**Hand-over note: driverless sweeper for warehouse floors**

The customer is a contract cleaning firm that looks after warehouses and hires its machines out by the month. Night staff are hard to find, so it wants an autonomous industrial floor sweeper that works dry concrete by itself, among people. It would take 400 a year.

What they need:
- A cleaned path at least 600 mm wide, at 0.8 m/s or more.
- 15 kg of debris on board: dust, wood chips, screws, strapping. One person empties it without tools and without carrying the full load across the hall.
- Three hours' work at an average draw of 220 W. Their equipment is all 24 V.
- No more than 950 mm long, 850 mm wide and 370 mm high with everything folded, to pass under the lowest rack beams. No more than 50 kg empty, for two people to lift into a van.
- Ramps of 1:20 and sills of 5 mm. It must stand still on the ramp without power.
- It stops when it touches anything, and has an emergency stop. IEC 63327 applies.
- Exhaust air clean enough for people working alongside.
- Brushes and filters changed without tools. After a fault, one person must be able to push it aside.
- Halls from 5 to 40 °C, with fine dust everywhere.

Their charging docks are already on the walls. Each has two sprung contacts, 112 and 139 mm above the floor, which give 29.2 V at up to 15 A, and an infrared beacon 204 mm up.

We aim at a works cost of 4,500 euros. We are a sheet-metal and machining shop with a small assembly bay. All tooling together must stay under 50,000 euros, which pays for small moulds only, and two fitters build every machine.

The designer's answer:

**What the floor and the load ask for**

With 40 kg empty and 15 kg of debris, the robot weighs 55 kg, or 540 N. A 1:20 ramp takes 27 N, a start at 0.5 m/s² takes 28 N, rolling about 11 N and the brush about 8 N. That makes 74 N, or 2.6 N·m at each of two 140 mm wheels. Three hours at 220 W need 660 Wh.

**Where everything goes**

| Choice | Taken | Alternative | Why it loses |
|---|---|---|---|
| Width of path | 381 mm roller fed by two side brushes | 600 mm roller between the wheels | 600 + 113 for arms and bearings + 166 for wheels = 879 mm, over 850 |
| Drive | Hub motors outside the frame | Geared motors in line with the axle | The roller fills that space |
| Battery | Low, between the side brushes | Over the axle | A full robot would sit on its tail, as worked out below |
| Roller height | Floats on two arms | Fixed | Needs resetting as the bristles wear by 8 mm |

The debris lies behind the axle, so the battery must balance it. I estimate the empty robot's centre of mass at 76 mm ahead of the axle. That gives 40 × 76 = 3,040 kg·mm, against 15 × 170 = 2,550 for a full bin. With the 6.3 kg battery over the axle, only about 1,660 would be left and a full robot would sit on its tail.

**Wheels, castor and the tail**

Each hub motor gives 4 N·m rated and 12 N·m peak, against the 2.6 needed. At 780°/s it runs 0.95 m/s. Spring-applied brakes of 4 N·m hold 2 × 4 / 0.07 = 114 N without power; the ramp pulls with 27 N.

A swivel castor under the battery carries the front. Its wheel touches the floor 192 mm ahead of the axle and bears 3,040 / 192 = 15.8 kg, or 155 N, of an empty robot. To climb a 5 mm sill from standstill it needs 155 × 15 / 20 = 117 N, and the tyres grip with 0.6 × 237 = 142. At 142 mm it would need 158 N against a grip of 110. Two anti-tip wheels stand 152 mm behind the axle and 9 mm clear of the floor. The nose can therefore rise 3.4° before they touch, and a 1:20 ramp asks for 2.9°.

**Getting dirt into the bin**

The side brushes lean 5° forward, so they sweep with their front and sides and not with their rear. They turn at 120 rpm on 2.5 N·m gearmotors. A hexagon carries the torque and a magnet holds the disc, which pulls off by hand.

The roller turns at about 870 rpm and throws debris over a rubber lip into the bin. Its 0.32 N·m motor drives through a 14:48 toothed belt, which gives 1.05 N·m after losses. With about 16 N on the bristles and friction of 0.5, the roller needs 16 × 0.5 × 0.065 = 0.5 N·m. A tension spring takes about two thirds of the floating deck's weight off the bristles, which saves drag and wear.

A 200 W fan draws air from the bin through two HEPA panels. Two 40 N magnets pull the bin on to its foam seal, which needs about 30 N (3 kPa on 10,000 mm²). In the robot the bin hangs on two guides. Pulled out, it runs down their ramps on to its own ball castors. It has a bow handle at each end; the front one reaches through a window in the bulkhead.

**Pushing by hand**

A tube handle folds forward over the deck and swings up 120°, to a grip 0.78 m high. Friction bushes of 7 N·m a side hold it against a level push of 14 / 0.51 = 27 N. Steel claws stop it at the end of its swing.

**Pieces, at 400 a year**

| Pieces | Material | Process, and what it asks |
|---|---|---|
| Shell, filter housing | ABS | Vacuum formed and routed: leaning walls, wide radii |
| Bin | HDPE, 4 mm | Rotomoulded: openings cut afterwards |
| Side plates, wings, battery well, bulkhead | Steel S235, 2 and 3 mm | Laser, brake, welded, powder coated |
| Roller arms, debris panel, belt guard | Steel S235 | Laser; panel and guard rolled |
| Axle clamps, hubs, bearing housings, handle feet | Aluminium 6061 | Milled, turned or sawn |
| Pivot blocks; claws and sleeves | Aluminium 7075; 42CrMo4 | Milled; turned and milled |
| Wheel covers, brush discs | ABS, PA6 | Injection moulded, 132 and 180 mm across |
| Skirts, lip, gaskets | EPDM, foam | Die cut |
| Control box | Aluminium 5052 | Laser, brake, sealed corners |

The tooling limit settles the large plastics. A steel mould for the shell would take the whole sum, or 125 euros of each machine's works cost in the first year, while forming needs one raised tool. In sheet steel the bin's roughly 0.6 m² would weigh 4.7 kg at 1 mm; in HDPE it weighs 2.3 kg. Only the two small round parts get injection moulds.

**Bought parts and wiring**

Bought in are the motors and their drivers, a 24 V 30 Ah LiFePO4 pack, lidar, depth camera, computer, router and castors. The lidar stands highest, under a steel guard. Nickel-plated brass strips meet the dock's contacts, and at 15 A a charge takes about two hours.

A 40 A fuse follows the battery. Leads enter the control box through keyed, sealed sockets. The three cables to the shell have enough slack to lift it 300 mm while plugged in. The stop button drops the contactor that feeds the wheel, brush and suction motors, and lets the brakes close.

**Building and servicing it**

1. Weld and coat the frame; fit castor, guides and the floating brush deck.
2. Slip the belt on through a hatch in the side plate, then fit the wheels and side gearmotors.
3. Fit the upper deck with fan and filter housing, then electronics and battery.
4. Plug in the shell, already fitted out on the bench, and lower it.
5. Fit the handle, side brushes and bin.

Everything that holds the shell is undone from outside.

**Check against the brief**

The model that follows still lacks the closed ring of sensing edges, the handle's latch and brake switch, and the larger battery pack. All three hold up its release.

| Target | Verdict |
|---|---|
| Path 600 mm | Met: about 626 mm where only the inner tufts touch |
| 0.8 m/s | Met: 0.95 |
| 15 kg debris | The drives are sized for it, at 2.6 of their 4 N·m. Each guide bears over 80 N by the grip of three M5 screws in slots; whether they still grip once the acetal has crept must be worked out. Gross volume is roughly 24 L; usable fill to be tested |
| Emptying | Met: no tools, and the bin rolls. The first pull is about 80 N, and tipping it is still a lift. Full, it weighs over 17 kg, so its front has a second handle |
| 3 h at 220 W, 24 V | Met only by a new pack: 720 / 220 = 3.3 h. At 80% of its capacity, the usual end of a pack's life, it gives 576 / 220 = 2.6 h: missed. It takes a pack of 660 / 0.8 = 825 Wh, or about 35 Ah, and room for it in the well. The fan at its full 200 W leaves 20 W for the rest, so the controller throttles it to keep the average at 220 W. Whether it then still draws off the dust is to be tested |
| 950 × 850 × 370 mm | Met: 809 × 711 × 333 over bristles and guard |
| 50 kg | Met by estimate: 40 kg |
| 1:20 ramp | Met for climbing and holding. With a full bin the centre of mass is only 490 / 55 = 9 mm ahead of the axle, and about 3 mm on the ramp, so the robot leans on its anti-tip wheels when it speeds up there, which lifts the side brushes. Debris centred beyond 3,040 / 15 = 203 mm would tip it even at rest on the level. This stays open: the full robot's balance must be measured, and mass moved forward or the start slowed until the castor stays down |
| 5 mm sill | Clearance met: the castor can rise 11.4 mm. Rolling, to be tested. From standstill with an empty bin, the brush's 8 N and about 5 N of rolling come on top: 117 + 8 + 5 = 130 N, against a grip of about 142. That leaves under a tenth, so that start is to be tested too. The side brushes are 328 mm across, so the castor swivels clear of their bristles by about 2 mm. At 378 mm its wheel would reach up to about 22 mm into them |
| Stops on touch | Missed: the sensing edges cover only the two front corners. The middle 300 mm of the nose, the flanks from 138 mm ahead of the axle rearward and the tail have none. Sensing edges must close the ring, clear of the dock strips, standing out beyond the wheels and parting where the bin pulls out. On its brakes a full robot needs about 55 × 0.95² / (2 × 114) = 0.22 m to stop, more than an edge can give, so the controller slows it ahead of anything that lidar, camera or the tail's distance sensor sees in its way. How slow follows from the edges' give and the stopping distance, to be measured |
| Emergency stop, IEC 63327 | Button fitted; standard to be tested. The guard's post hides about 23° behind the lidar. A distance sensor in the tail, with a field of 27°, watches that gap when the robot reverses. On either side a strip of up to 50 mm stays hidden from both, which is narrower than a leg |
| Exhaust air | HEPA panels fitted; to be tested |
| Brushes and filters | Met: no tools. The roller's sprung end cone gives way by 12 mm, which frees it from its 10 mm drive dog, and it comes out downward. The side brushes pull off, and the filters lift out of the bin |
| Pushed by hand | Met on the level while the battery has charge: a full robot rolls at about 11 + 8 = 19 N, and the handle holds 27. Up a ramp the handle would fold, so the robot must be pulled, full or empty. With a dead pack, a failed control board or the stop button pressed, the brakes stay shut: missed. A latch must hold the handle up. While it is up, only a held switch on the grip, with its own small battery, may open the brakes, and letting go must shut them, whatever the board or stop button does. Still to be worked out are the latch, for at least the 27 + 19 = 46 N of a full robot on the ramp, and the switch's circuit, with its leads past the pivot |
| 5 to 40 °C, dust | To be tested, above all the control board's temperature with all loads on |
| Dock | Met: strips at 112 and 139 mm, receiver at 204 |
| 4,500 euros | Not costed. Nor are the tools added up against their 50,000 euros, or the two fitters' hours against 400 machines a year; all three sums are due before release. Formed and rotomoulded plastics, folded steel and bought drives serve it |

design.py (build123d, millimetres) builds the pieces and their assembly, and ends with product, the parts list, where each made piece names the folder of its shop programs. Its other words: bodies: what moves as one, the first standing still; joins: how the copies of a body hold; joints: a tree, each at 0 in the pose drawn; stops: copies that meet at the end of a range; couples: gears, screws, belts and cables; rolls: how it runs on the floor; springs: their two ends; cables: drawn only; order: each copy with the way it comes from, and how far; show: about six seconds of the product at work; comes_out: pulls right out; along: threaded on before the wire is fixed; in_place: wound, tied or threaded where it sits; carries: the load of its use; yearly: how many are made in a year; spec: the ratings, loads, sizes and flows of such a product; drives: what moves each axis; tools: tool points with their payload. Part 1 of 4:

FILE: design.py
"""Autonomous floor sweeper. x across, y rearward, z up; the origin lies on the floor under the drive axle."""
import functools
import math

from build123d import *


LOW = (Align.CENTER, Align.CENTER, Align.MIN)
HIGH = (Align.CENTER, Align.CENTER, Align.MAX)
SIDES = (1, -1)

# ---------------------------------------------------------------- shell and bin
SHELL_WALL, SIDE_WALL = 4, 3.75  # on top, and on the sides and the nose, where the sheet thins
EDGE_R = 8  # the least radius that the hot sheet takes over an edge
SKIRT_Z, RIM_Z, CHIN_Z, TAIL_Z, SHOULDER_Z, DECK_Z = 15, 108, 101, 198, 258, 285
# Control polygon of half the side wall, nose to tail: x and y at RIM_Z, then x and y at SHOULDER_Z
PLAN = [(0, -354, 0, -331), (60, -354, 60, -331), (100, -354, 100, -331), (120, -360, 122, -338), (127, -385, 140, -362),
        (150, -397, 160, -370), (188, -404, 186, -371), (228, -399, 215, -363), (266, -376, 241, -344), (292, -330, 257, -308),
        (305, -265, 268, -255), (313, -170, 276, -168), (314, -50, 278, -50), (313, 70, 277, 70), (309, 165, 275, 163),
        (304, 225, 272, 220), (298, 256, 267, 250), (272, 273, 246, 266), (212, 307, 197, 299), (112, 341, 106, 332), (0, 353, 0, 344)]
PANELS = [1, 7, 10, 12, 15, 18]  # corners at which the wall's faces meet
WALL_BOW = 0.38  # share of the wall's lean that grows with the square of the height
SHOULDER = [(-430, 251), (-370, 255), (-285, 259), (-190, 261), (-90, 257), (-10, 247), (70, 237), (160, 239), (250, 244), (370, 246)]  # y, z
# Crown between the shoulders: y, height in the middle, x and z under the handle, x and z in the valley
CROWN = [(-322, 258, 80, 255, 120, 251), (-250, 268, 96, 263, 150, 259), (-130, 276, 121, 264, 192, 258), (-40, 278, 140, 262, 228, 250),
         (60, 278, 161, 260, 260, 238), (150, 272, 180, 256, 260, 238), (245, 258, 190, 243, 232, 238)]
# Faceted forms, one row a face: a point on it, its bearing in plan from +x, its slope from the level
NOSE_Y, HEAD_Y, LAMP_Y, CHEEK_X, FACE_SLOPE = -402, -366, -333, 168, 88.5
NOSE = [((0, NOSE_Y, RIM_Z), -90, FACE_SLOPE), ((50, NOSE_Y, RIM_Z), -81, FACE_SLOPE), ((122, -391, RIM_Z), -45, 87), ((148, -376, RIM_Z), 0, 87),
        ((0, -275, RIM_Z), 90, 90), ((0, -400, 164.5), -90, 20)]
PEAK = [((0, NOSE_Y + 0.2, RIM_Z), -90, FACE_SLOPE), ((0, -400, 179), 0, 15), ((50, NOSE_Y + 0.2, RIM_Z), -81, FACE_SLOPE), ((75, -380, RIM_Z), 0, 90), ((0, -350, RIM_Z), 90, 90)]
HEAD = [((0, HEAD_Y, 220), -90, FACE_SLOPE), ((65, HEAD_Y, 220), -14, 88), ((0, -330, 261), 0, 0), ((58, HEAD_Y, 261), -14, 45), ((0, -305, 220), 90, 90)]
POD = [((138, LAMP_Y, 257), -90, FACE_SLOPE), ((145, LAMP_Y, 275), -4, 32), ((145, LAMP_Y, 275), 180, 19), ((140, -268, 275), 90, 35),
       ((182, LAMP_Y, 240), 0, 90), ((98, -320, 240), 200, 85), ((140, -232, 240), 90, 90)]
FIN = [((207, 146, 272), -114, 27), ((207, 150, 272), 66, 48), ((207, 146, 271), -24, 9), ((284.5, 115, 231), 1, 77), ((203, 146, 268), 170, 62),
       ((240, 50, 240), -90, 90)]
REAR_FIN = [((207, 184, 273), -114, 30), ((207, 188, 273), 66, 55), ((207, 184, 271), -24, 9), ((282.5, 153, 231), 3, 77), ((206, 184, 268), 175, 62),
            ((240, 110, 240), -90, 90)]
PAD = [((0, 150, DECK_Z), 0, 0), ((0, 50, DECK_Z), -90, 17), ((68, 52, DECK_Z), -24, 38), ((0, 280, DECK_Z), 90, 90), ((0, 0, DECK_Z), -90, 90), ((165, 200, DECK_Z), 0, 90)]
CHEEK = [((0, 240, DECK_Z), 0, 0), ((135, 211, DECK_Z), -85, 55), ((CHEEK_X, 230, 271), 0, FACE_SLOPE), ((0, 285, DECK_Z), 90, 90)]
TAIL_DECK = [(222, 226, 204, 292, 340), (DECK_Z, 259, 192, 294, 337)]  # z, front y, half width, y of the rear corners, rear y
BLEND_R = 10
HEAD_COVE, NOSE_COVE = [(172, 15), (200, 15), (226, 13), (249, 0.4)], [(1, 13), (1.35, 13), (1.7, 13), (2.3, 13), (2.9, 9), (3.5, 0.6)]  # along the corner, and radius
LOBE_COVE = [(72, 0.6), (88, 4), (102, 5.2), (125, 5.2), (148, 5.2), (160, 4.5), (167.5, 1.5)]
LAMP_X, LAMP_Z, LAMP_D, SCOOP_Z, SCOOP_HALF = 138, 257, 19, 241, 32
BUTTON_X, BUTTON_Y, STOP_Y, BOSS_H = 73, 279, 296, 2
BADGE_Y, BADGE_Z = -52, 275
CLIP_SEAT, PORT_SEAT, CHEEK_HOLE = (89, -292, 261.5), (-176, -156, 262), (246, 276)
FRONT_WELL, REAR_WELL = (116, -226, 255), (232, 236, 238)  # sunk screws: x, y, z of the seat
LOW_SCREW, TOP_SCREW = (314, -114, 31), (288.75, 87, 211)  # side screws, on their seats
ARCH_R, AXLE_Z, TAIL_Y, TAIL_CORNER_R = 80, 70, 48, 3
SKIRT = [(-266, RIM_Z), (-126, SKIRT_Z), (-70, SKIRT_Z)]  # y, z: the skirt follows the cone of the side brush
CHIN_HALF, CHIN_RAMP = 70, 88
CAMERA_Z, DOCK_Z, CAMERA_W, CAMERA_H, CAMERA_L = 236.5, 204, 90, 25, 25
CONTACT_ZS, CONTACT_W, CONTACT_H, CONTACT_PITCH, WINDOW_PLAY = (112, 139), 86, 7, 36, 0.6
LIDAR_Y, LIDAR_PCD, GUARD_FOOT, GUARD_TOP = 96, 36, (13, 56), 333
EDGE_Z, EDGE_SPAN = 119, (4.95, 11.25)  # sensing edge: height, and its ends along the control polygon
BIN_Y, BIN_FLOOR, BIN_TOP, BIN_WALL, BIN_R, NOTCH_R, NOTCH_X = 50, 18, 194.5, 4, 8, 6, 228
FLOOR_KNEE, FLOOR_RISE, KNEE_R, FLOOR_R = 210, 7, 100, 11  # behind the knee the bin's floor rises, to clear the foot of a ramp
NOTCH = [(57, 169), (BIN_FLOOR, 189)]  # z, y: where the bin's flank gives way to the side panel
# In the robot the bin hangs on its guides, by a peg in front and by the roof of a channel behind its centre of mass
GUIDE_TOP, GUIDE_CREST, CHANNEL_X, CHANNEL_R = 43, 205, 265, 3
BIN_PEG_Y, BIN_PEG_D, BIN_PEG_L = 66, 12, 15
POCKET_Y, POCKET_Z, POCKET_L, POCKET_H, BOW_PITCH, BOW_H, BOW_D = 302, 110, 110, 64, 120, 41, 10  # the bin's handle lies sunk in its tail
GRIP_Z = 160  # a second handle, on the bin's front, reaches through the bulkhead and under the fan
INLET_HALF, INLET_ZS = 190, (40, 124)
FILTER_X, FILTER_Y, FILTER_W, FILTER_L, FILTER_H, FILTER_RIM = 116, 140, 210, 140, 25, 9
FRONT_BALL, REAR_BALL = (190, 85), (140, 290)  # the bin's castors hang 8.5 and 18 mm clear of the floor
MAGNET_X, MAGNET_Z, STRIKER_PITCH = 195, 162, 30
RAMP_SCREWS = [(x, 32) for x in (-150, 0, 150)]  # x, z
BALL_CASTOR_BALL = 15  # ball diameter
BALL_CASTOR_CUP = 24  # cup diameter, for the hole
BALL_CASTOR_UP = 12  # cup's height into the hole
BALL_CASTOR_OUT = 9.5  # from the seat to the ball's lowest point
BALL_CASTOR_RIM = 46  # rim or flange diameter
BALL_CASTOR_T = 2  # rim thickness
BALL_CASTOR_LIP = 4.4  # from the seat to the cup's lower edge
BALL_CASTOR_SCREWS = 3  # screw holes, 0 for press-in
BALL_CASTOR_PCD = 36  # circle of the screw holes
BALL_CASTOR_HOLE = 3.4  # screw hole


def wall_point(t, z, inset=0.0):
    """The side wall at height z, t corners along its control polygon, taken inset mm inward."""
    ring = PLAN + [(-a, b, -c, d) for a, b, c, d in PLAN[-2:0:-1]]

    def on_wall(t, z):
        k, u, h = math.floor(t), t % 1, (z - RIM_Z) / (SHOULDER_Z - RIM_Z)
        lean = (1 - WALL_BOW) * h + WALL_BOW * h * h
        shares = ((1 - u) ** 3, 3 * u ** 3 - 6 * u * u + 4, 1 + 3 * u + 3 * u * u - 3 * u ** 3, u ** 3)
        rows = [ring[(k + i) % len(ring)] for i in (-1, 0, 1, 2)]
        return Vector(*(sum(s / 6 * (r[i] + lean * (r[i + 2] - r[i])) for s, r in zip(shares, rows)) for i in (0, 1)), z)

    point = on_wall(t, z)
    normal = (on_wall(t + 0.01, z) - on_wall(t - 0.01, z)).cross(on_wall(t, z + 1) - on_wall(t, z - 1)).normalized()
    return point - Vector(normal.X, normal.Y, 0) * (inset / (1 - normal.Z ** 2))


def wall_line(start, end, z, inset):
    stations = [k / 2 for k in range(2 * start, 2 * end + 1)]
    ways = [(wall_point(t + 0.01, z, inset) - wall_point(t - 0.01, z, inset)) * 50 for t in (start, end)]
    return Edge.make_spline([wall_point(t, z, inset) for t in stations], ways, parameters=stations, scale=False)


@functools.cache
def side_wall(inset):
    """All that the side wall encloses, from under the floor to above the shoulders."""
    marks = PANELS + [2 * len(PLAN) - 2 - t for t in PANELS[::-1]] + [2 * len(PLAN) - 2 + PANELS[0]]
    outlines = [Wire([wall_line(a, b, z, inset) for a, b in zip(marks, marks[1:])]) for z in (-5, 135, 275)]
    return Solid.make_loft(outlines)


def facing(bearing, slope):
    a, b = math.radians(bearing), math.radians(slope)
    return Vector(math.cos(a) * math.sin(b), math.sin(a) * math.sin(b), math.cos(b))


def faceted(faces, inset, base, both_sides=True, radius=EDGE_R):
    """A convex form with rounded edges, grown by radius - inset from a core that stands on z = base."""
    rows = faces + [((-x, y, z), 180 - bearing, slope) for (x, y, z), bearing, slope in faces if both_sides and slope and abs(bearing) != 90]
    core = Solid.make_box(800, 1000, 400, Plane((-400, -500, base)))
    for point, bearing, slope in rows:
        normal = facing(bearing, slope)
        core = core.split(Plane(Vector(point) - normal * radius, z_dir=normal), Keep.BOTTOM)
    return core.offset_3d([], radius - inset, kind=Kind.ARC)


@functools.cache
def hull(inset, thin):
    """Side wall and shoulders, with a scoop in front of each lamp."""
    wall = side_wall(thin)
    with BuildPart() as body:
        add(wall)
        with BuildSketch(Plane.YZ):
            with BuildLine():
                top = Spline(*[(y, z - inset) for y, z in SHOULDER])
                Polyline(top @ 1, (SHOULDER[-1][0], 300), (SHOULDER[0][0], 300), top @ 0)
            make_face()
        extrude(amount=400, both=True, mode=Mode.SUBTRACT)
        with BuildSketch(Plane.XZ.offset(-LAMP_Y - 8 - inset)) as scoops:
            with Locations(*[(s * LAMP_X, SCOOP_Z - 1.12 * inset) for s in SIDES]):
                Polygon((0, 0), (2 * SCOOP_HALF, 32), (-2 * SCOOP_HALF, 32), align=None)
            fillet(scoops.vertices().group_by(Axis.Y)[0], 12 + 0.8 * inset)
        extrude(amount=100, mode=Mode.SUBTRACT)
        sides = body.faces().filter_by(GeomType.BSPLINE).filter_by(lambda f: f.center().Z < TAIL_Z)
        fillet([e for f in sides for e in f.edges() if (e @ 0.5).Z > TAIL_Z], EDGE_R - inset)
    return body.part


def snout(inset):
    """The nose, and the camera head blended into its top."""
    nose, head = faceted(NOSE, inset, 2), faceted(HEAD, inset, 150, radius=BLEND_R)
    with BuildPart() as body:
        add([nose, head])
        top = body.faces().filter_by(lambda f: f.inner_wires())[0]
        fillet(top.inner_wires()[0].edges(), BLEND_R + inset)
    return body.part


def cove(face, stations, inset, sink=0.45):
    """A blend between the side wall and a face of the snout. Each station: a start on the wall, the way along it to the corner, the radius."""
    outlines, flank = [], facing(*face[1:])
    for t, z, (dt, dz), radius in stations:
        for _ in range(6):
            corner = wall_point(t, z)
            slip = (corner - Vector(face[0])).dot(flank) / (wall_point(t + dt, z + dz) - corner).dot(flank)
            t, z = t - slip * dt, z - slip * dz
        wall = (wall_point(t + 0.01, z) - corner).cross(wall_point(t, z + 1) - corner).normalized()
        centre, reach = corner + (wall + flank) * (radius / (1 + wall.dot(flank))), radius + inset + sink
        arc = [centre - way.normalized() * reach for way in (wall, wall + flank, flank)]
        root = corner - (wall + flank) * (inset + 2)
        outlines.append(Wire([Edge.make_three_point_arc(*arc), Edge.make_line(arc[2], root), Edge.make_line(root, arc[0])]))
    return Solid.make_loft(outlines)


def crown(inset):
    outlines = []
    for y, middle, x1, z1, x2, z2 in CROWN:
        half = [(x1, z1), (x2, z2), (x2 + 10, z2 - 10 * (z1 - z2) / (x2 - x1) - 0.4)]
        line = [Vector(x, y, z - inset) for x, z in [(-x, z) for x, z in half[::-1]] + [(0, middle)] + half]
        feet = [Vector(p.X, y, TAIL_Z) for p in (line[-1], line[0])]
        outlines.append(Wire([Edge.make_spline(line, parameters=[p.X / line[-1].X for p in line]), *Wire.make_polygon([line[-1], *feet, line[0]], close=False).edges()]))
    return Solid.make_loft(outlines)


def tail_deck(inset):
    with BuildPart() as deck:
        for z, front, half, corner, rear in TAIL_DECK:
            with BuildSketch(Plane.XY.offset(z - inset)) as plan:
                with BuildLine():
                    side, ahead, back = half - 0.8 * inset, front + 0.6 * inset, corner - 0.6 * inset
                    Polyline((side, back), (side, ahead), (-side, ahead), (-side, back))
                    ThreePointArc((-side, back), (0, rear - 0.94 * inset), (side, back))
                make_face()
                fillet(plan.vertices(), 12 - 0.9 * inset)
        loft(ruled=True)
        fillet(deck.edges().group_by(Axis.Z)[-1], EDGE_R - inset)
    return deck.part


def seat_scoop(at, rise, half, inset):
    """The tapered flat on which a side screw sits."""
    x, y, z = at
    lean = math.tan(math.radians(0.5))
    outlines = [Wire.make_polygon([(x - inset + out - lean * dz, y + s * (w + 0.25 * inset + 2.4 * out), z + dz - (dz < 0) * (0.3 * inset + 1.8 * out))
                                   for s, w, dz in ((-1, half, -7.5), (1, half, -7.5), (1, half + 1, rise), (-1, half + 1, rise))]) for out in (0, 9)]
    return Solid.make_loft(outlines, ruled=True)


def pad(outline, depth, slope, radius):
    """A flat with sloping sides that reach depth under it, and a rounded rim."""
    with BuildPart() as form:
        extrude(outline, amount=-depth, taper=slope - 90)
        fillet(form.edges().group_by(Axis.Z)[-1], radius)
    return form.part


@functools.cache
def skin(inset):
    """The shell's outer body, or the body that lies inset mm inside it."""
    thin = inset * SIDE_WALL / SHELL_WALL
    sunk, down, rim, hollow = Pos(0, 0, (thin - inset) * 2 / 3), Pos(0, 0, -inset), EDGE_R - inset, Rot(180, 0, 0)
    coves = [cove(HEAD[1], [(1.4, z, (0.01, 0), r) for z, r in HEAD_COVE], thin), cove(NOSE[-1], [(t, 180, (0, 1), r) for t, r in NOSE_COVE], inset),
             cove(NOSE[2], [(3.8, z, (0.01, 0), r) for z, r in LOBE_COVE], thin, 0.8)]
    paired = coves + [faceted(POD, inset, 225, False), faceted(FIN, inset, 226, False), faceted(REAR_FIN, inset, 228, False)]
    central = [crown(inset), sunk * snout(thin), sunk * faceted(PEAK, thin, 140), faceted(PAD, inset, 232, radius=BLEND_R), faceted(CHEEK, inset, 228), tail_deck(inset)]
    scoops = [seat_scoop(LOW_SCREW, 85, 7, thin), seat_scoop(TOP_SCREW, 24, 7, thin)]
    clip_seat, boss, port_seat = pad(Circle(11 - inset / 8), 5, 26, rim), pad(Circle(18 - inset / 8), BOSS_H + 1, 24, rim), pad(SlotCenterToCenter(26, 22 - inset / 4, rotation=90), 6, 28, rim)
    well, badge = hollow * pad(Circle(8 + inset / 5), 12, 34, 6 + inset), Trapezoid(64 + inset / 4, 78 + inset / 4, 82)
    recess = Rot(0, 180, 0) * pad(fillet(badge.vertices(), 10), 6, 20, 6 + inset)
    base, forms = hull(inset, thin), central[0].fuse(*central[1:], *paired, *[p.mirror(Plane.YZ) for p in paired])
    with BuildPart() as body:
        add(base)
        add(forms)
        for form, places in ((clip_seat, both([CLIP_SEAT])), (port_seat, [PORT_SEAT]), (boss, [STOP_AT, *both([BUTTON_AT])])):  # one boss is blank
            add([down * Pos(place) * form for place in places])
        add([down * place * well for place in WELL_SCREWS], mode=Mode.SUBTRACT)
        add(down * Pos(0, BADGE_Y, BADGE_Z) * recess, mode=Mode.SUBTRACT)  # for the maker's badge
        add(scoops + [s.mirror(Plane.YZ) for s in scoops], mode=Mode.SUBTRACT)
    return body.part


def aim(point, way, across=None):
    """The place whose z axis points along way."""
    return Location(Plane(point, x_dir=across, z_dir=way) if across else Plane(point, z_dir=way))


def on_face(x, y, at_z, z):
    """A place on one of the leaning front faces, which passes through y at height at_z; its z axis points out."""
    lean = math.radians(90 - FACE_SLOPE)
    return aim((x, y + (z - at_z) * math.tan(lean), z), (0, -math.cos(lean), math.sin(lean)), (1, 0, 0))


def both(points):
    return [(s * p[0], *p[1:]) for p in points for s in SIDES]


def ring_of(count, radius, start=45):
    return [(radius * math.cos(a), radius * math.sin(a)) for a in (math.radians(start + 360 * k / count) for k in range(count))]


UP, DOWN, FORE, AFT = (0, 0, 1), (0, 0, -1), (0, -1, 0), (0, 1, 0)
LAMPS = [on_face(s * LAMP_X, LAMP_Y, LAMP_Z, LAMP_Z) for s in SIDES]
CAMERA, DOCK = on_face(0, HEAD_Y, 220, CAMERA_Z), on_face(0, HEAD_Y, 220, DOCK_Z)
CONTACTS = [on_face(0, NOSE_Y, RIM_Z, z) for z in CONTACT_ZS]
SIDE_SCREWS = [aim((s * x, y, z), (s, 0, 0)) for x, y, z in (LOW_SCREW, TOP_SCREW) for s in SIDES]
WELL_SCREWS = [Pos(p) for p in both([FRONT_WELL, REAR_WELL])]
STOP_AT, BUTTON_AT = (0, STOP_Y, DECK_Z + BOSS_H), (BUTTON_X, BUTTON_Y, DECK_Z + BOSS_H)
LIDAR_HOLES = ring_of(4, LIDAR_PCD / 2) + both([GUARD_FOOT])

# Handle
PIVOT_Y, PIVOT_Z, TUBE_D, TUBE_WALL, HANDLE_R, HANDLE_SWING = 227, 271, 19, 2, 38, 120
HANDLE_HALF, HANDLE_KNEE, HANDLE_REACH, HANDLE_RISE = 187, 56, 589, 0.44
SLEEVE_D, SLEEVE_X, SLEEVE_END, GRIP_D, GRIP_L = 20, 171.5, 202, 25, 90
HANDLE = Pos(0, PIVOT_Y, PIVOT_Z) * Rot(-HANDLE_RISE, 0, 0)
LEG_SKEW = math.degrees(math.atan2(HANDLE_HALF - CLIP_SEAT[0], PIVOT_Y - HANDLE_KNEE - CLIP_SEAT[1]))
CLIPS = [Pos(s * CLIP_SEAT[0], *CLIP_SEAT[1:]) * Rot(0, 0, -s * LEG_SKEW) for s in SIDES]
PEG_Y, PEG_D = 6, 3  # a peg under each clip keeps it in line with the tube

# Round holes of the shell: place, diameter. Those of the M5 screws and of the pivots let it lie 1.25 mm off the frame's threads
SHELL_HOLES = [(p, 7.5) for p in SIDE_SCREWS + WELL_SCREWS] + [(p, LAMP_D + 0.2) for p in LAMPS] + [(DOCK, 12.2), (Pos(STOP_AT), 16.2), (Pos(BUTTON_AT), 22.2), (Pos(PORT_SEAT), 12.2)]
SHELL_HOLES += [(Pos((clip * Pos(0, y, 0)).position), d) for clip in CLIPS for y, d in ((0, 4.5), (PEG_Y, PEG_D))]
SHELL_HOLES += [(Pos(x, LIDAR_Y + y, DECK_Z), 3.4) for x, y in LIDAR_HOLES] + [(Pos(0, LIDAR_Y, DECK_Z), 12)]
SHELL_HOLES += [(aim((s * CHEEK_X, y, z), (s, 0, 0)), d) for s in SIDES for y, z, d in ((PIVOT_Y, PIVOT_Z, SLEEVE_D + 1), (*CHEEK_HOLE, 4))]
EDGE_LEAD = wall_point(11, EDGE_Z)
SHELL_HOLES += [(aim((s * EDGE_LEAD.X, EDGE_LEAD.Y, EDGE_Z), (s, 0, 0)), 5) for s in SIDES]
# The tail's distance sensor watches what the lidar guard's post hides; it sits square on the leaning wall, on 0.1 mm of glue
TAIL_EYE_T, TAIL_EYE_Z = len(PLAN) - 1, 220
TAIL_EYE = aim(wall_point(TAIL_EYE_T, TAIL_EYE_Z, -0.1), (wall_point(TAIL_EYE_T, TAIL_EYE_Z + 1) - wall_point(TAIL_EYE_T, TAIL_EYE_Z)).cross(Vector(1, 0, 0)))
SHELL_HOLES += [(TAIL_EYE, 12.2)]


def side_trim(corner_r=TAIL_CORNER_R):
    """What is cut away from the flank, seen from the side."""
    with BuildSketch() as trim:
        with BuildLine():
            heel = (TAIL_Y, AXLE_Z + math.sqrt(ARCH_R ** 2 - TAIL_Y ** 2))
            Polyline(heel, (TAIL_Y, TAIL_Z), (380, TAIL_Z), (380, -20), (-430, -20), (-430, RIM_Z), *SKIRT, (-ARCH_R, AXLE_Z))
            ThreePointArc((-ARCH_R, AXLE_Z), (0, AXLE_Z + ARCH_R), heel)
        make_face()
        for corner, radius in (((TAIL_Y, TAIL_Z), corner_r), (heel, 3), (SKIRT[0], 25), (SKIRT[1], 4), (SKIRT[2], 4), ((-ARCH_R, AXLE_Z), 40)):
            fillet(trim.vertices().sort_by_distance(corner)[0], radius)
    return trim.sketch


def chin():
    """The lower edge of the nose, seen from the front."""
    with BuildSketch() as edge:
        Polygon((-100, RIM_Z), (-CHIN_RAMP, RIM_Z), (-CHIN_HALF, CHIN_Z), (CHIN_HALF, CHIN_Z), (CHIN_RAMP, RIM_Z), (100, RIM_Z), (100, RIM_Z + 9), (-100, RIM_Z + 9), align=None)
        fillet(edge.vertices().filter_by(lambda v: abs(v.X) < 99), 15)
    return edge.sketch


def nose_windows():
    """The camera's window and the contacts' slots, seen from the front."""
    with BuildSketch() as windows:
        with Locations((0, CAMERA_Z)):
            SlotOverall(CAMERA_W + 2 * WINDOW_PLAY, CAMERA_H + 2 * WINDOW_PLAY)
        with Locations(*[(0, z) for z in CONTACT_ZS]):
            RectangleRounded(CONTACT_W + 2 * WINDOW_PLAY, CONTACT_H + 2 * WINDOW_PLAY, 2)
    return windows.sketch


def make_shell():
    outer, inner, flank, lip, windows = skin(0), skin(SHELL_WALL), side_trim(), chin(), nose_windows()
    with BuildPart() as scrap:
        extrude(Plane.YZ * flank, amount=400, both=True)
        extrude(Plane.XZ.offset(380) * lip, amount=40, mode=Mode.SUBTRACT)
        extrude(Plane.XZ.offset(-HEAD_Y - 12) * windows, amount=60)
        for place, d in SHELL_HOLES:
            with Locations(place * Pos(0, 0, -2)):
                Cylinder(d / 2, 10)
    with BuildPart() as shell:
        add(outer)
        add(inner, mode=Mode.SUBTRACT)
        add(scrap.part, mode=Mode.SUBTRACT)
    return shell.part


@functools.cache
def bin_notch(inset):
    """What the bin's flank leaves free for the wheel and the side panel, and behind that the channel in which a guide runs"""
    (top, knee), (foot, heel) = NOTCH
    radius, top, knee, heel = ARCH_R - 1 + inset, top + inset, knee + 0.61 * inset, heel + 1.12 * inset
    arch_end = (math.sqrt(radius ** 2 - (AXLE_Z - top) ** 2), top)
    with BuildSketch() as outline:
        with BuildLine():
            RadiusArc((0, AXLE_Z + radius), arch_end, radius)
            Polyline(arch_end, (knee, top), (2 * heel - knee, 2 * foot - top), (0, 2 * foot - top), (0, AXLE_Z + radius))
        make_face()
        fillet(outline.vertices().sort_by_distance((knee, top))[0], 8 + inset)
        fillet(outline.vertices().sort_by_distance(arch_end)[0], 6 - inset)
    roof, outside = GUIDE_TOP + inset, CHANNEL_X + inset
    channel = rising(roof, GUIDE_CREST + 7, 150, 2 * foot - top, KNEE_R - inset)
    with BuildPart() as notch:
        extrude(Plane.YZ.offset(NOTCH_X - inset) * outline.sketch, amount=120)
        extrude(Pos(NOTCH_X - inset, 0, 0) * channel, amount=outside - NOTCH_X + inset, dir=(1, 0, 0))
        fillet(notch.edges().filter_by_position(Axis.X, outside - 0.01, outside + 0.01).filter_by(lambda e: min((e @ 0).Z, (e @ 1).Z) > roof - 1), CHANNEL_R + inset)
        slant = notch.faces().sort_by_distance((outside + 25, heel, foot))[0]
        fillet(slant.edges().filter_by_position(Axis.X, NOTCH_X + 5, outside + 0.01).filter_by_position(Axis.Z, 2 * foot - top + 1, roof + 0.01), BIN_R - inset)
        fillet([e for e in notch.faces().sort_by(Axis.X)[0].edges() if min((e @ 0).Z, (e @ 1).Z) > 0 and (e @ 0.5).Y > 1], CHANNEL_R + inset)
    return notch.part


@functools.cache
def rising(z, knee, front, top, radius):
    """A side view that is closed at the height top. Its other long edge runs level at z as far as the knee, and then rises with the bin's floor."""
    with BuildSketch(Plane.YZ) as view:
        with BuildLine():
            Polyline((front, z), (knee, z), (400, z + (400 - knee) * math.tan(math.radians(FLOOR_RISE))), (400, top), (front, top), close=True)
        make_face()
        fillet(view.vertices().sort_by_distance((knee, z))[0], radius)
    return view.sketch


@functools.cache
def bin_body(inset):
    """The bin carries on the shell's side wall."""
    wall, cutter = side_wall(inset), bin_notch(inset)
    view = rising(BIN_FLOOR + inset, FLOOR_KNEE, BIN_Y + inset, BIN_TOP - inset, KNEE_R - inset)
    with BuildPart() as pocket:
        for y, grow in ((POCKET_Y - inset, 0), (360, 4)):
            with BuildSketch(Plane.XZ.offset(-y)):
                with Locations((0, POCKET_Z)):
                    SlotCenterToCenter(POCKET_L, POCKET_H + 2 * grow + 2 * inset)
        loft(ruled=True)
        fillet(pocket.faces().sort_by(Axis.Y)[0].edges(), 5 + inset)
    with BuildPart() as body:
        add(wall)
        extrude(view, amount=400, both=True, mode=Mode.INTERSECT)
        fillet(body.edges().filter_by(lambda e: e.geom_type != GeomType.LINE and (e @ 0.5).Z < GUIDE_TOP + inset), FLOOR_R - inset)
        fillet(body.faces().sort_by(Axis.Y)[0].edges() + body.faces().sort_by(Axis.Z)[-1].edges(), BIN_R - inset)
        for tool in (cutter, cutter.mirror(Plane.YZ), pocket.part):
            add(tool, mode=Mode.SUBTRACT)
            fresh = body.faces().filter_by(lambda f: all(tool.shell().distance_to(e @ 0.5) < 0.01 for e in f.edges()))
            rim = [e for f in fresh for e in f.edges()]
            fillet([e for e in rim if rim.count(e) == 1], NOTCH_R - inset)
    return body.part


BALLS = [aim((x, y, BIN_FLOOR), DOWN, AFT) for x, y in both([FRONT_BALL])]
BALLS += [Pos(x, y, BIN_FLOOR + (y - FLOOR_KNEE) * math.tan(math.radians(FLOOR_RISE))) * Rot(FLOOR_RISE, 0, 0) * aim((0, 0, 0), DOWN, AFT) for x, y in both([REAR_BALL])]
BALL_RIVETS = [ball * Pos(p) for ball in BALLS for p in ring_of(BALL_CASTOR_SCREWS, BALL_CASTOR_PCD / 2, 0)]
BIN_PEGS = [aim((s * NOTCH_X, BIN_PEG_Y, GUIDE_TOP + BIN_PEG_D / 2), (s, 0, 0)) for s in SIDES]
BOWS = [aim((0, POCKET_Y, POCKET_Z), AFT, (1, 0, 0)), aim((0, BIN_Y, GRIP_Z), FORE, (1, 0, 0))]
BOW_FEET = [bow * Pos(s * BOW_PITCH / 2, 0, 0) for bow in BOWS for s in SIDES]
BIN_HOLES = [(p, d) for places, d in ((BALLS, BALL_CASTOR_CUP + 1), (BALL_RIVETS, 3.3), (BIN_PEGS + BOW_FEET, 5.5)) for p in places] + [(aim((x, BIN_Y, z), FORE), 4.1) for x, z in RAMP_SCREWS]
STRIKER_RIVETS = [(s * MAGNET_X + k * STRIKER_PITCH / 2, MAGNET_Z) for s in SIDES for k in SIDES]
BIN_HOLES += [(aim((x, BIN_Y, z), FORE), 4.1) for x, z in STRIKER_RIVETS]


def bin_openings():
    """The inlet, and the seats of the two filters"""
    with BuildSketch(Plane.XZ.offset(-BIN_Y)) as inlet:
        with Locations((0, sum(INLET_ZS) / 2)):
            RectangleRounded(2 * INLET_HALF, INLET_ZS[1] - INLET_ZS[0], 10)
    with BuildSketch(Plane.XY.offset(BIN_TOP)) as seats:
        with Locations(*both([(FILTER_X, FILTER_Y)])):
            RectangleRounded(FILTER_W + 1, FILTER_L + 1, 8)
    return inlet.sketch, seats.sketch


def make_bin():
    outer, inner, outlines = bin_body(0), bin_body(BIN_WALL), bin_openings()
    with BuildPart() as openings:
        for outline in outlines:
            extrude(outline, amount=8, both=True)
        for place, d in BIN_HOLES:
            with Locations(place * Pos(0, 0, -2)):
                Cylinder(d / 2, 8)
    with BuildPart() as hopper:
        add(outer)
        add(openings.part, mode=Mode.SUBTRACT)
        add(inner, mode=Mode.SUBTRACT)
    return hopper.part


def along_wall(section, side):
    """A profile (out from the wall, up from EDGE_Z) laid round one lobe."""
    stations = [EDGE_SPAN[0] + (EDGE_SPAN[1] - EDGE_SPAN[0]) * k / 24 for k in range(25)]
    outlines = []
    for t in stations:
        middle = wall_point(t, EDGE_Z)
        outward = (wall_point(t, EDGE_Z, -1) - middle).normalized()
        points = [middle + outward * (out + (wall_point(t, EDGE_Z + up) - middle).dot(outward)) + Vector(0, 0, up) for out, up in section]
        outlines.append(Wire([Edge.make_spline(points, parameters=list(range(len(points)))), Edge.make_line(points[-1], points[0])]))
    strip = Solid.make_loft(outlines)
    return strip if side > 0 else strip.mirror(Plane.YZ)


def make_edge_carrier(side):
    return along_wall([(0.15, -10), (1.6, -8.5), (1.9, -5), (1.9, 0), (1.9, 5), (1.6, 9), (0.15, 11.5)], side)


def make_sensing_edge(side):
    return along_wall([(2, -7), (5, -5.5), (6.5, 0), (5, 5.5), (2, 7)], side)


# ---------------------------------------------------------------- sheet metal, all of it unless it says so
THIN, THICK, THIN_R, THICK_R = 2, 3, 2, 3  # sheet thicknesses and their inner bend radii
CLEAR = {3: 3.4, 4: 4.5, 5: 5.5, 6: 6.6, 8: 9}
CLINCH = {3: 4.2, 4: 5.4, 5: 6.4, 6: 8.7}  # holes for clinch nuts: sheet alone holds a thread only where it is as thick as the screw


def strip(line, thickness, radius):
    """The section of a bent sheet, about its middle line."""
    points = [Vector(*p) for p in line]
    normals = [Vector(a.Y - b.Y, b.X - a.X).normalized() for a, b in zip(points, points[1:])]
    mitres = [normals[0], *((a + b) / (1 + a.dot(b)) for a, b in zip(normals, normals[1:])), normals[-1]]
    left, right = ([p + m * (s * thickness / 2) for p, m in zip(points, mitres)] for s in SIDES)
    with BuildSketch() as section:
        with BuildLine():
            Polyline(*left, *right[::-1], close=True)
        make_face()
        for k in range(1, len(points) - 1):
            inner, outer = (left[k], right[k]) if normals[k - 1].cross(normals[k]).Z > 0 else (right[k], left[k])
            fillet(section.vertices().sort_by_distance(outer)[0], radius + thickness)
            fillet(section.vertices().sort_by_distance(inner)[0], radius)
    return section.sketch


def rounded(corners, radius, sharp=()):
    """A polygon with round corners, but for those listed."""
    with BuildSketch() as outline:
        with BuildLine():
            Polyline(*corners, close=True)
        make_face()
        fillet([outline.vertices().sort_by_distance(c)[0] for k, c in enumerate(corners) if k not in sharp], radius)
    return outline.sketch


def pins(rows, depth=9):
    """Cutters for through holes: rows of (places, diameter)."""
    return [place * Solid.make_cylinder(d / 2, 2 * depth, Plane((0, 0, -depth))) for places, d in rows for place in places]


def along_x(x, points, side=1):
    return [aim((side * x, y, z), (side, 0, 0)) for y, z in points]


def flat(z, points):
    return [Pos(x, y, z) for x, y in points]


def under(z, points):
    return [aim((x, y, z), DOWN) for x, y in points]


def grid(xs, ys):
    return [(x, y) for x in xs for y in ys]


# ---------------------------------------------------------------- frame
PLATE_X, BULKHEAD_Y, TRAY_Z, TRAY_TOP, TRAY_YS, WING_Z, WING_YS = 247, 41.5, 201, 226, (-104, 262), 133, (-345, -137)
PLATE_OUT, WING_TOP, TRAY_FLOOR = PLATE_X + THICK, WING_Z + THICK, TRAY_Z + THICK
WING_FLANGE_Z = 110  # the lower edge of the flange along each wing's rear
FINGER_Y, FINGER_ZS, FINGER_ROOT, FINGER_R = -320, (124, 148), -152, 20  # each side plate carries its wing on a finger, to beyond the gearmotor
FLAP_Y, FLAP_ZS, RAIL_TOP, RAIL_STEP = -88, (22, 42), 50, 164
WELL_HALF, WELL_Z, WELL_YS, WELL_TOP = 66, 70, (-326, -113), 148
CASTOR_Y, CASTOR_HOLES, CASTOR_TRAIL, CASTOR_D = -210, 48, 18, 50
CLAMP_SCREWS, CLAMP_T, AXLE_D = [(-21, 58), (-21, 82), (12, 55)], 20, 16
TRAY_SCREWS, FOOT_SCREWS = [(y, 216) for y in (-85, 20, 160)], [(REAR_WELL[1] + 9 * k, 216) for k in SIDES]
GROMMET_AT, GROMMET_D, LEAD_Y, LEAD_CLIP_Z, LEAD_CLIP_ARM = (-60, 180), 20, -12, 140, 11
LEAD_SCREW = (LEAD_Y - LEAD_CLIP_ARM, LEAD_CLIP_Z)
GUIDE_FRONT, GUIDE_H, GUIDE_SHIFT = 46, 28, 2  # the guides shift up or down in slots, to suit the bin's height as moulded
GUIDE_Z = GUIDE_TOP - GUIDE_H / 2
GUIDE_SCREWS = [(y, GUIDE_Z) for y in (92, 116, 192)]  # the first two hold the side panel as well
# The anti-tip wheels stand 9 mm clear: the nose rises 3.4 degrees, and the castor 11.4 mm, before they touch
TIP_WHEEL, TIP_WHEEL_D = (152, GUIDE_Z), 40
PANEL_X, PANEL_TOP = 317, 53
# Side brushes: the origin of BRUSHES lies on top of the disc
BRUSH_X, BRUSH_Y, BRUSH_Z, BRUSH_TILT, BRUSH_R, BRUSH_DROP, DISC_R, DISC_H = 192, -303, 108, 5, 164, 94, 90, 10
MOTOR_SEAT, GEAR_PCD, GEAR_PILOT, HUB_AF = 24, 40, 25, 30
BRUSHES = [Pos(s * BRUSH_X, BRUSH_Y, BRUSH_Z) * Rot(BRUSH_TILT, 0, 0) for s in SIDES]
SLOPE = Pos(0, BRUSH_Y, BRUSH_Z) * Rot(BRUSH_TILT, 0, 0) * Pos(0, 0, MOTOR_SEAT)  # on top of the wings' leaning part
# Main brush
ROLLER_Y, ROLLER_R, HOOD_R, ARM_X, ARM_PIVOT, ARM_STOP = -28, 65, 69, 204, (-124, 86), (24, 120)
ARM_RANGE = (-5, 4)  # the roller rides on the floor: it sinks 8 mm into hollows and as it wears, and rises 7 mm
ARM_PIN_D, STOP_SLOT_W = 10, 12  # the stop's pin touches only the ends of its slot
ARM_OUT, HOOD_FOOT, HOOD_END, HOUSING_D, HOUSING_PCD, BOSS_L = ARM_X + THICK, 42, 36, 36, 50, 38.3
LIFT_X, LIFT_EAR, LIFT_TAB, LIFT_HOLE = -ARM_X - THICK / 2, (28, 149), (TRAY_YS[0] - THICK_R - THICK, 186), 4  # where the counterbalance spring is hooked: y, z
BELT_PITCH, BELT_TEETH, BELT_W, BIG_TEETH, SMALL_TEETH, BELT_C, BELT_SLANT, BELT_X = 5, 75, 9, 48, 14, 106.55, 55, 225.5
MOTOR_PCD, MOTOR_SLIDE = 45, (-1.5, 5)  # the motor slides away from the roller to tighten the belt, and toward it to free it


def from_motor(along, across=0):
    """y and z of a point by the roller's motor; along counts toward the roller."""
    point = Vector(along - BELT_C, across).rotate(Axis.Z, -BELT_SLANT)
    return ROLLER_Y + point.X, ROLLER_R + point.Y


ROLLER_MOTOR, MOTOR_SCREWS = from_motor(0), [from_motor(*p) for p in ring_of(4, MOTOR_PCD / 2)]
HATCH_D, HATCH_L, HATCH_RIM = 56, 45, 9  # the belt is tightened and changed through this hatch, which reaches to the big pulley; it passes between that and the side plate
HATCH = from_motor(HATCH_L / 2)
HATCH_SCREWS = [from_motor(HATCH_L / 2, k * (HATCH_D + HATCH_RIM) / 2) for k in SIDES]
HOUSING_SCREWS = [(ROLLER_Y + y, ROLLER_R + z) for y, z in ring_of(3, HOUSING_PCD / 2, 90)]
SIDE_SKIRT_Y, SIDE_SKIRT_L, SIDE_SKIRT_Z, SIDE_SKIRT_PITCH = -42, 106, 27, 92
FRONT_SKIRT_Z, WIDE_SKIRT_L, WIDE_SKIRT_PITCH, STRIP_W, RUBBER_T, SKIRT_GAP = 50, 396, 120, 12, 2, 5
# The lip's free length is less than the height of its clamp: tucked under by an edge in the floor, it swings through and springs back
LIP_KNEE, LIP_SLOPE, LIP_LENGTH, LIP_ROW, LIP_FREE = 33, 60, 20, 13, 14
LIP = aim((0, BULKHEAD_Y + THIN / 2, LIP_KNEE), facing(90, 180 - LIP_SLOPE), (-1, 0, 0)) * Pos(0, -LIP_ROW, THIN / 2)  # under the bulkhead's lower flange
FRONT_SKIRT = aim((0, ROLLER_Y - HOOD_R - THIN, FRONT_SKIRT_Z), FORE, (1, 0, 0))
SIDE_SKIRTS = [aim((s * ARM_OUT, SIDE_SKIRT_Y, SIDE_SKIRT_Z), (s, 0, 0), (0, s, 0)) for s in SIDES]
WIDE_ROW, SIDE_ROW = [(WIDE_SKIRT_PITCH * (k - 1.5), 0) for k in range(4)], both([(SIDE_SKIRT_PITCH / 2, 0)])
# Battery and electrics
BATTERY_W, BATTERY_L, BATTERY_Z, BATTERY_TOP, POST_X = 118, 205, 80, 238, 78
BATTERY_Y, BAR_Y, SENSOR_X, BAR_Z = sum(WELL_YS) / 2, FRONT_WELL[1], 98, BATTERY_TOP + RUBBER_T
PAD_T, SIDE_PAD_T = 10, 6  # firm closed-cell sponge of 25 kPa, squeezed by a third: it holds the pack up against the bar with 500 N
BOX_X, BOX_Y, BOX_W, BOX_L, BOX_TOP, BOARD_W, BOARD_L, BOARD_T = 166, -195, 152, 116, 219.2, 142, 104, 1.6
VENT_AT, VENT_SIZE, LID_LAP, LID_GAP, LID_FOAM, MAT_T = (-20, 60), (74, 26), 2, 2, 3, 5
# A standard 40 x 10 fan inside the front wall blows filtered air along the fins of the computer's heat sink, and out of the vent in the rear wall
COOLER_S, COOLER_T, COOLER_PITCH, COOLER_HOLE, COOLER_BORE, COOLER_HUB, COOLER_STRUT = 40, 10, 32, 3.5, 37.4, 21, 2
SINK_X, INTAKE_D, INTAKE_MAT = -26, 32, 39
INTAKE, COOLER_SCREWS = aim((SINK_X, -BOX_L / 2, VENT_AT[1]), FORE, UP), ring_of(4, COOLER_PITCH / math.sqrt(2))
# Every lead enters the control box by a sealed, keyed socket in its outer wall: y and z, and the way in which the plug's cable leaves
PORTS = {"Frame": (-28, 200, FORE), "Shell": (28, 200, AFT), "Router": (-28, 168, FORE), "Camera": (28, 168, AFT)}
PORT_D, PORT_BACK, PORT_NOSE, PLUG_AXIS, PLUG_REACH = 20, 14, 11, 23, 24
STACK, BOARD_SPARE = grid((-66, 26), (-47, 47)), grid((66,), (-47, 47))
BOARD_Z = WING_TOP + THIN + 8
COMPUTER_Z = BOARD_Z + BOARD_T + 25
SHELF_Z, SHELF_POSTS, DRIVER_XS, DRIVER_PITCH, SERVO_PITCH = WING_TOP + 45, grid((-70, 70), (-48, 48)), (-45, 0, 45), 78, 136
CONTACTOR_X, FUSE_BOX_X, CHARGE_RELAY_X, LUG_PITCH = -95, -140, 110, 62
# Fan, filters and the tray over the bin
FAN_X, FAN_Y, FAN_H, FAN_PCD, FAN_INLET, DUCT_H, DUCT_WALL, DUCT_RIM, SEAL_T, SEAL_GAP = -90, -38, 52, 84, 56, 30, 3.5, 13, 2, 1.4
DUCT_PLAN = [(-148, -88), (-32, -88), (222, 68), (222, 206), (-222, 206), (-222, 68)]
DUCT_SCREWS = [(-162, -75), (-55, -95), (53, -44), (150, 16), (229, 100), (229, 175), (110, 213), (0, 213), (-110, 213), (-229, 175), (-229, 100), (-200, 6)]
TAB_Y, SMALL_MAGNET_D = 227, 8
FILTER_SENSORS = both([(FILTER_X, TAB_Y)])
BLOCK_X, BLOCK_T, FOOT_W, FOOT_H, FOOT_BEVEL, STUD_X = 131, 30, 32, 20, 3.5, 180
BLOCK_FEET, STUDS = [REAR_WELL[1] + 8 * k for k in SIDES], both([(STUD_X, REAR_WELL[1])])
CASTOR_SCREWS, UNIT_XS = [(x, CASTOR_Y + y) for x, y in ring_of(4, CASTOR_HOLES / math.sqrt(2))], {1: [CHARGE_RELAY_X], -1: [CONTACTOR_X, FUSE_BOX_X]}


def make_side_plate(side):
    flap = strip([(PLATE_X + THICK / 2, FLAP_Y + 20), (PLATE_X + THICK / 2, FLAP_Y), (LOW_SCREW[0] - SIDE_WALL - 0.1 - THICK / 2, FLAP_Y),
                  (LOW_SCREW[0] - SIDE_WALL - 0.1 - THICK / 2, LOW_SCREW[1] - 9)], THICK, THICK_R)
    root, low, throat = FLAP_Y + THICK / 2 + THICK_R + 3, GUIDE_TOP - GUIDE_SHIFT - 2, (FINGER_ROOT, FINGER_ZS[1])
    outline = rounded([(root, FLAP_ZS[0]), (-60, FLAP_ZS[0]), (-50, SKIRT_Z), (GUIDE_CREST, SKIRT_Z), (GUIDE_CREST, low), (RAIL_STEP + 8, low), (RAIL_STEP, RAIL_TOP), (BULKHEAD_Y + 5, RAIL_TOP),
                       (BULKHEAD_Y + 5, TRAY_Z - 2), (TRAY_YS[1] - 6, TRAY_Z - 2), (TRAY_YS[1] - 6, TRAY_TOP), (TRAY_YS[0] - 4, TRAY_TOP), throat, (FINGER_Y, FINGER_ZS[1]), (FINGER_Y, FINGER_ZS[0]),
                       (-205, FINGER_ZS[0]), (-140, 72), (-108, FLAP_ZS[1] + 7), (root, FLAP_ZS[1] + 7)], 4, sharp=[0, 12])
    outline = fillet(outline.vertices().sort_by_distance(throat)[0], FINGER_R)
    rows = [([TIP_WHEEL], 6), (CLAMP_SCREWS + TRAY_SCREWS + [TOP_SCREW[1:]], CLEAR[5]), (FOOT_SCREWS, CLEAR[6]), ([ARM_PIVOT], 12), ([LEAD_SCREW], 3)]
    rows += [(HATCH_SCREWS, 3)] if side > 0 else [([GROMMET_AT], GROMMET_D)]
    cutters = pins([(along_x(PLATE_X, points), d) for points, d in rows] + [([Pos(-SIDE_WALL, 0, 0) * SIDE_SCREWS[0]], CLINCH[5])])
    reach, start = math.dist(ARM_STOP, ARM_PIVOT), math.degrees(math.atan2(ARM_STOP[1] - ARM_PIVOT[1], ARM_STOP[0] - ARM_PIVOT[0]))
    play = math.degrees((STOP_SLOT_W - ARM_PIN_D) / 2 / reach)
    with BuildPart() as plate:
        extrude(Plane.YZ.offset(PLATE_X) * outline, amount=THICK, dir=(1, 0, 0))
        extrude(Plane.XY.offset(FLAP_ZS[0]) * flap, amount=FLAP_ZS[1] - FLAP_ZS[0], dir=UP)
        with BuildSketch(Plane.YZ.offset(PLATE_X)):
            with BuildLine(mode=Mode.PRIVATE) as travel:  # the roller arm's stop runs in this slot
                CenterArc(ARM_PIVOT, reach, start + ARM_RANGE[0] + play, ARM_RANGE[1] - ARM_RANGE[0] - 2 * play)
            SlotArc(travel.wire(), STOP_SLOT_W)
            with Locations(*GUIDE_SCREWS):
                SlotCenterToCenter(2 * GUIDE_SHIFT, CLEAR[5], rotation=90)
            if side > 0:
                with Locations(HATCH):
                    SlotCenterToCenter(HATCH_L, HATCH_D, rotation=-BELT_SLANT)
        extrude(amount=THICK, mode=Mode.SUBTRACT)
        add(cutters, mode=Mode.SUBTRACT)
        if side < 0:
            mirror(about=Plane.YZ, mode=Mode.REPLACE)
    return plate.part


def make_belt_cover():
    with BuildPart() as cover:
        with BuildSketch():
            SlotCenterToCenter(HATCH_L, HATCH_D + 2 * HATCH_RIM)
            with GridLocations(0, HATCH_D + HATCH_RIM, 1, 2):
                Circle(CLEAR[3] / 2, mode=Mode.SUBTRACT)
        extrude(amount=THIN)
    return cover.part

def make_wing(side):
    """The deck over a side brush. Its front leans with the brush's axis; the flange along its rear carries the castor's load from the well to the side plate."""
    lean = math.radians(BRUSH_TILT)
    seat = (SLOPE * Pos(0, 0, -THICK / 2)).position
    knee = seat.Y + (WING_Z + THICK / 2 - seat.Z) / math.tan(lean)
    rear, level = WING_YS[1] - THICK / 2, WING_Z + THICK / 2
    section = strip([(WING_YS[0], seat.Z + (WING_YS[0] - seat.Y) * math.tan(lean)), (knee, level), (rear, level), (rear, WING_FLANGE_Z)], THICK, THICK_R)
    motor = SLOPE * Pos(side * BRUSH_X, 0, 0)
    rows = [([motor], GEAR_PILOT + 0.3), ([motor * Pos(p) for p in ring_of(4, GEAR_PCD / 2)], CLEAR[5]), ([Pos(side * POST_X, BAR_Y, WING_TOP)], CLINCH[6])]
    rows.append(([SLOPE * Pos(x, k * LUG_PITCH / 2, 0) for x in UNIT_XS[side] for k in SIDES], CLINCH[4]))
    if side > 0:
        rows.append((flat(WING_TOP, [(BOX_X + x, BOX_Y + y) for x, y in STACK + BOARD_SPARE]), 3))
    else:
        rows += [(flat(WING_TOP, [(x - BOX_X, BOX_Y + y) for x, y in points]), d) for points, d in ((SHELF_POSTS, 3), (both([(SERVO_PITCH / 2, 0)]), CLINCH[4]))]
    cutters = pins(rows)
    with BuildPart() as wing:
        extrude(Plane.YZ.offset(side * WELL_HALF) * section, amount=PLATE_X - WELL_HALF, dir=(side, 0, 0))
        with BuildSketch(Plane.XY.offset(WING_Z)):
            with Locations((side * BOX_X, BOX_Y)):
                RectangleRounded(*((60, 70) if side > 0 else (90, 60)), 10)  # saves weight
        extrude(amount=THICK, mode=Mode.SUBTRACT)
        add(cutters, mode=Mode.SUBTRACT)
    return wing.part


def make_battery_well():
    half, (front, rear), floor, gap = WELL_HALF - THICK / 2, WELL_YS, WELL_Z + THICK / 2, THICK + THICK_R + 1.5
    across = strip([(-half, WELL_TOP), (-half, floor), (half, floor), (half, WELL_TOP)], THICK, THICK_R)
    lengthwise = strip([(front + THICK / 2, WELL_TOP - 30), (front + THICK / 2, floor), (rear - THICK / 2, floor), (rear - THICK / 2, WELL_TOP - 30)], THICK, THICK_R)
    cutters = pins([(flat(WELL_Z, CASTOR_SCREWS), CLINCH[5])])
    with BuildPart() as well:
        extrude(Plane.XZ.offset(-front - gap) * across, amount=rear - front - 2 * gap, dir=AFT)
        extrude(Plane.YZ * lengthwise, amount=WELL_HALF - gap, both=True)
        add(cutters, mode=Mode.SUBTRACT)
    return well.part


def make_bulkhead():
    y, flange = BULKHEAD_Y + THIN / 2, Vector(LIP_LENGTH, 0).rotate(Axis.Z, LIP_SLOPE)
    section = strip([(y, 60), (y, LIP_KNEE), (y - flange.X, LIP_KNEE - flange.Y)], THIN, THIN_R)
    cutters = pins([([LIP * Pos(p) for p in WIDE_ROW], CLINCH[4]), ([aim((x, y, z), AFT) for x, z in both([(MAGNET_X, MAGNET_Z)])], CLEAR[5])], 5)
    with BuildPart() as wall:
        with BuildSketch(Plane.XZ.offset(-BULKHEAD_Y)):
            with Locations((0, LIP_KNEE + 4)):
                Rectangle(2 * PLATE_X, TRAY_Z - 0.5 - LIP_KNEE - 4, align=(Align.CENTER, Align.MIN))
        extrude(amount=-THIN)
        extrude(Plane.YZ * section, amount=WIDE_SKIRT_L / 2 + 2, both=True)
        with BuildSketch(Plane.XZ.offset(-BULKHEAD_Y)):
            with Locations((0, sum(INLET_ZS) / 2 + 1)):
                RectangleRounded(2 * INLET_HALF, INLET_ZS[1] - INLET_ZS[0] - 2, 10)
            with Locations((0, GRIP_Z)):  # for the handle on the bin's front
                RectangleRounded(150, 36, 10)
        extrude(amount=-THIN, mode=Mode.SUBTRACT)
        add(cutters, mode=Mode.SUBTRACT)
    return wall.part


def make_upper_deck():
    half, floor, (front, rear), gap = PLATE_X - THICK / 2, TRAY_Z + THICK / 2, TRAY_YS, THICK + THICK_R + 1.5
    across = strip([(-half, TRAY_TOP), (-half, floor), (half, floor), (half, TRAY_TOP)], THICK, THICK_R)
    back = strip([(rear - 30, floor), (rear - THICK / 2, floor), (rear - THICK / 2, TRAY_TOP)], THICK, THICK_R)
    tab = strip([(front + 10, floor), (LIFT_TAB[0], floor), (LIFT_TAB[0], LIFT_TAB[1] - 6)], THICK, THICK_R)
    cutters = pins([([p for s in SIDES for p in along_x(half, TRAY_SCREWS + [TOP_SCREW[1:]], s)], CLINCH[5]), ([p for s in SIDES for p in along_x(half, FOOT_SCREWS, s)], CLEAR[6]), (flat(floor, DUCT_SCREWS), 3),
                    (flat(floor, [(FAN_X + x, FAN_Y + y) for x, y in ring_of(4, FAN_PCD / 2)]), CLEAR[4]), (flat(floor, [(FAN_X, FAN_Y)]), FAN_INLET), (flat(floor, FILTER_SENSORS), 6),
                    (flat(floor, STUDS), 6), ([aim((LIFT_X, *LIFT_TAB), AFT)], LIFT_HOLE)], 2)
    with BuildPart() as deck:
        extrude(Plane.XZ.offset(-front) * across, amount=rear - front - gap, dir=AFT)
        extrude(Plane.YZ * back, amount=PLATE_X - gap, both=True)
        extrude(Plane.YZ.offset(LIFT_X) * tab, amount=8, both=True)
        with BuildSketch(Plane.XY.offset(TRAY_Z)):
            with Locations(*both([(FILTER_X - 2, FILTER_Y - 2)])):
                RectangleRounded(FILTER_W - 14, FILTER_L - 16, 10)
            add(rounded([(30, -88), (226, -88), (226, 32)], 10))  # saves weight, and gives reach to the belt motor
        extrude(amount=THICK, mode=Mode.SUBTRACT)
        add(cutters, mode=Mode.SUBTRACT)
    return deck.part


def make_side_panel(side):
    """The orange panel behind the wheel. It is open on top, where the bin passes."""
    inner, outer, floor, neck = PLATE_OUT + THIN / 2, PANEL_X - THIN / 2, SKIRT_Z + THIN / 2, SKIRT_Z + THIN + THIN_R + 1
    section = strip([(inner, GUIDE_TOP - 3), (inner, floor), (outer, floor), (outer, neck)], THIN, THIN_R)
    front, heel = 73, NOTCH[1][1] - 4
    face = rounded([(front, neck), (heel, neck), (NOTCH[0][1] - 1, PANEL_TOP), (front + 8, PANEL_TOP)], 6, sharp=[0, 1])
    with BuildPart() as panel:
        extrude(Plane.XZ.offset(-front) * section, amount=heel - front, dir=AFT)
        extrude(Plane.YZ.offset(PANEL_X - THIN) * face, amount=THIN, dir=(1, 0, 0))
        with BuildSketch():  # room for the anti-tip wheel
            with Locations((PLATE_OUT, TIP_WHEEL[0] - TIP_WHEEL_D / 2 - 4)):
                RectangleRounded(48, 80, 4, align=(Align.CENTER, Align.MIN))
        extrude(amount=GUIDE_TOP, mode=Mode.SUBTRACT)
        with BuildSketch(Plane.YZ.offset(PLATE_OUT)):
            with Locations(*GUIDE_SCREWS[:2]):
                SlotCenterToCenter(2 * GUIDE_SHIFT, CLEAR[5], rotation=90)
        extrude(amount=THIN, mode=Mode.SUBTRACT)
        if side < 0:
            mirror(about=Plane.YZ, mode=Mode.REPLACE)
    return panel.part


GUIDE_T, GUIDE_RAMP, GUIDE_FLARE, GUIDE_TIP, GUIDE_SEAT, GUIDE_SINK, GUIDE_EYE = 16, 15, 30, (3, 2), 4.5, 10, 16  # the tip's height and thickness
GUIDE_END = (GUIDE_H - GUIDE_TIP[0]) / 2 / math.tan(math.radians(GUIDE_RAMP))
FLARE_START = GUIDE_END - (GUIDE_T - GUIDE_TIP[1]) / math.tan(math.radians(GUIDE_FLARE))
GUIDE_HOLES = [(y - GUIDE_CREST, 0) for y, _ in GUIDE_SCREWS]


def make_bin_guide():
    """x runs rearward from the crest, z from the side plate toward the bin. The ramp lifts the bin; the flare catches it from 20 mm aside."""
    with BuildPart() as guide:
        with BuildSketch():
            half = [(GUIDE_END, GUIDE_TIP[0] / 2), (0, GUIDE_H / 2), (GUIDE_FRONT - GUIDE_CREST, GUIDE_H / 2)]
            Polygon(*half, *[(x, -y) for x, y in half[::-1]], align=None)
            with Locations((TIP_WHEEL[0] - GUIDE_CREST, 0)):  # room for the anti-tip wheel's nut
                Circle(GUIDE_EYE / 2, mode=Mode.SUBTRACT)
        extrude(amount=GUIDE_T)
        with BuildSketch(Plane.XZ):
            Polygon((GUIDE_END, GUIDE_TIP[1]), (GUIDE_END, GUIDE_T), (FLARE_START, GUIDE_T), align=None)
        extrude(amount=GUIDE_H, both=True, mode=Mode.SUBTRACT)
        with Locations(*flat(GUIDE_T, GUIDE_HOLES)):
            CounterBoreHole(CLEAR[5] / 2, GUIDE_SINK / 2, GUIDE_T - GUIDE_SEAT)
    return guide.part


CLAMP_YS, CLAMP_HALF, PINCH_Y, SLIT, AXLE_PLAY = (-30, 32), 22, 24, 1.5, 0.02
CLAMP_HOLES = [(y, z - AXLE_Z) for y, z in CLAMP_SCREWS]


def make_axle_clamp():
    """z is the axle, x points rearward and y up."""
    with BuildPart() as clamp:
        with BuildSketch():
            with Locations((sum(CLAMP_YS) / 2, 0)):
                Rectangle(CLAMP_YS[1] - CLAMP_YS[0], 2 * CLAMP_HALF)
            Circle((AXLE_D + AXLE_PLAY) / 2, mode=Mode.SUBTRACT)
            Rectangle(CLAMP_YS[1], SLIT, align=(Align.MIN, Align.CENTER), mode=Mode.SUBTRACT)
            with Locations(*CLAMP_HOLES):
                Circle(2.5, mode=Mode.SUBTRACT)
        extrude(amount=CLAMP_T)
        for points, d in (([(0, 0)], AXLE_D), (CLAMP_HOLES, 5)):  # lead-ins, on both faces
            with Locations(*flat(CLAMP_T, points), *[p * Rot(180, 0, 0) for p in flat(0, points)]):
                Cone(d / 2 - 0.5, d / 2 + 0.5, 1, align=HIGH, mode=Mode.SUBTRACT)
        for x, y, way, d in ((PINCH_Y, 0, FORE, CLEAR[6]), (PINCH_Y, 0, AFT, 6), (0, 0, AFT, 8)):  # pinch screw, its thread, and the set screw over the axle's flat
            with Locations(aim((x, y, CLAMP_T / 2), way)):
                Cylinder(d / 2, CLAMP_HALF, align=LOW, mode=Mode.SUBTRACT)
    return clamp.part


# ---------------------------------------------------------------- drive wheels; z points outward along the axle
WHEEL_X, TYRE_W, RIM_R, SPIGOT_R, COVER_R, COVER_FACE, WIDTH, COVER_WALL = 297, 44, 56, 20, 66, 57, 660, 2.5
WHEELS = [aim((s * WHEEL_X, 0, AXLE_Z), (s, 0, 0), (0, s, 0)) for s in SIDES]
COVER_Z, COVER_TOP, AXLE_FLAT = TYRE_W / 2 + 0.5, WIDTH / 2 - WHEEL_X, 6.5
BRAKE_R, BRAKE_ZS = 38, (-26, -17.5)  # the cap of the motor's built-in brake


def turned(*profile):
    """A solid of revolution about z, from (radius, z) corners."""
    with BuildPart() as part:
        with BuildSketch(Plane.XZ):
            with BuildLine():
                Polyline(*profile, close=True)
            make_face()
        revolve(axis=Axis.Z)
    return part.part
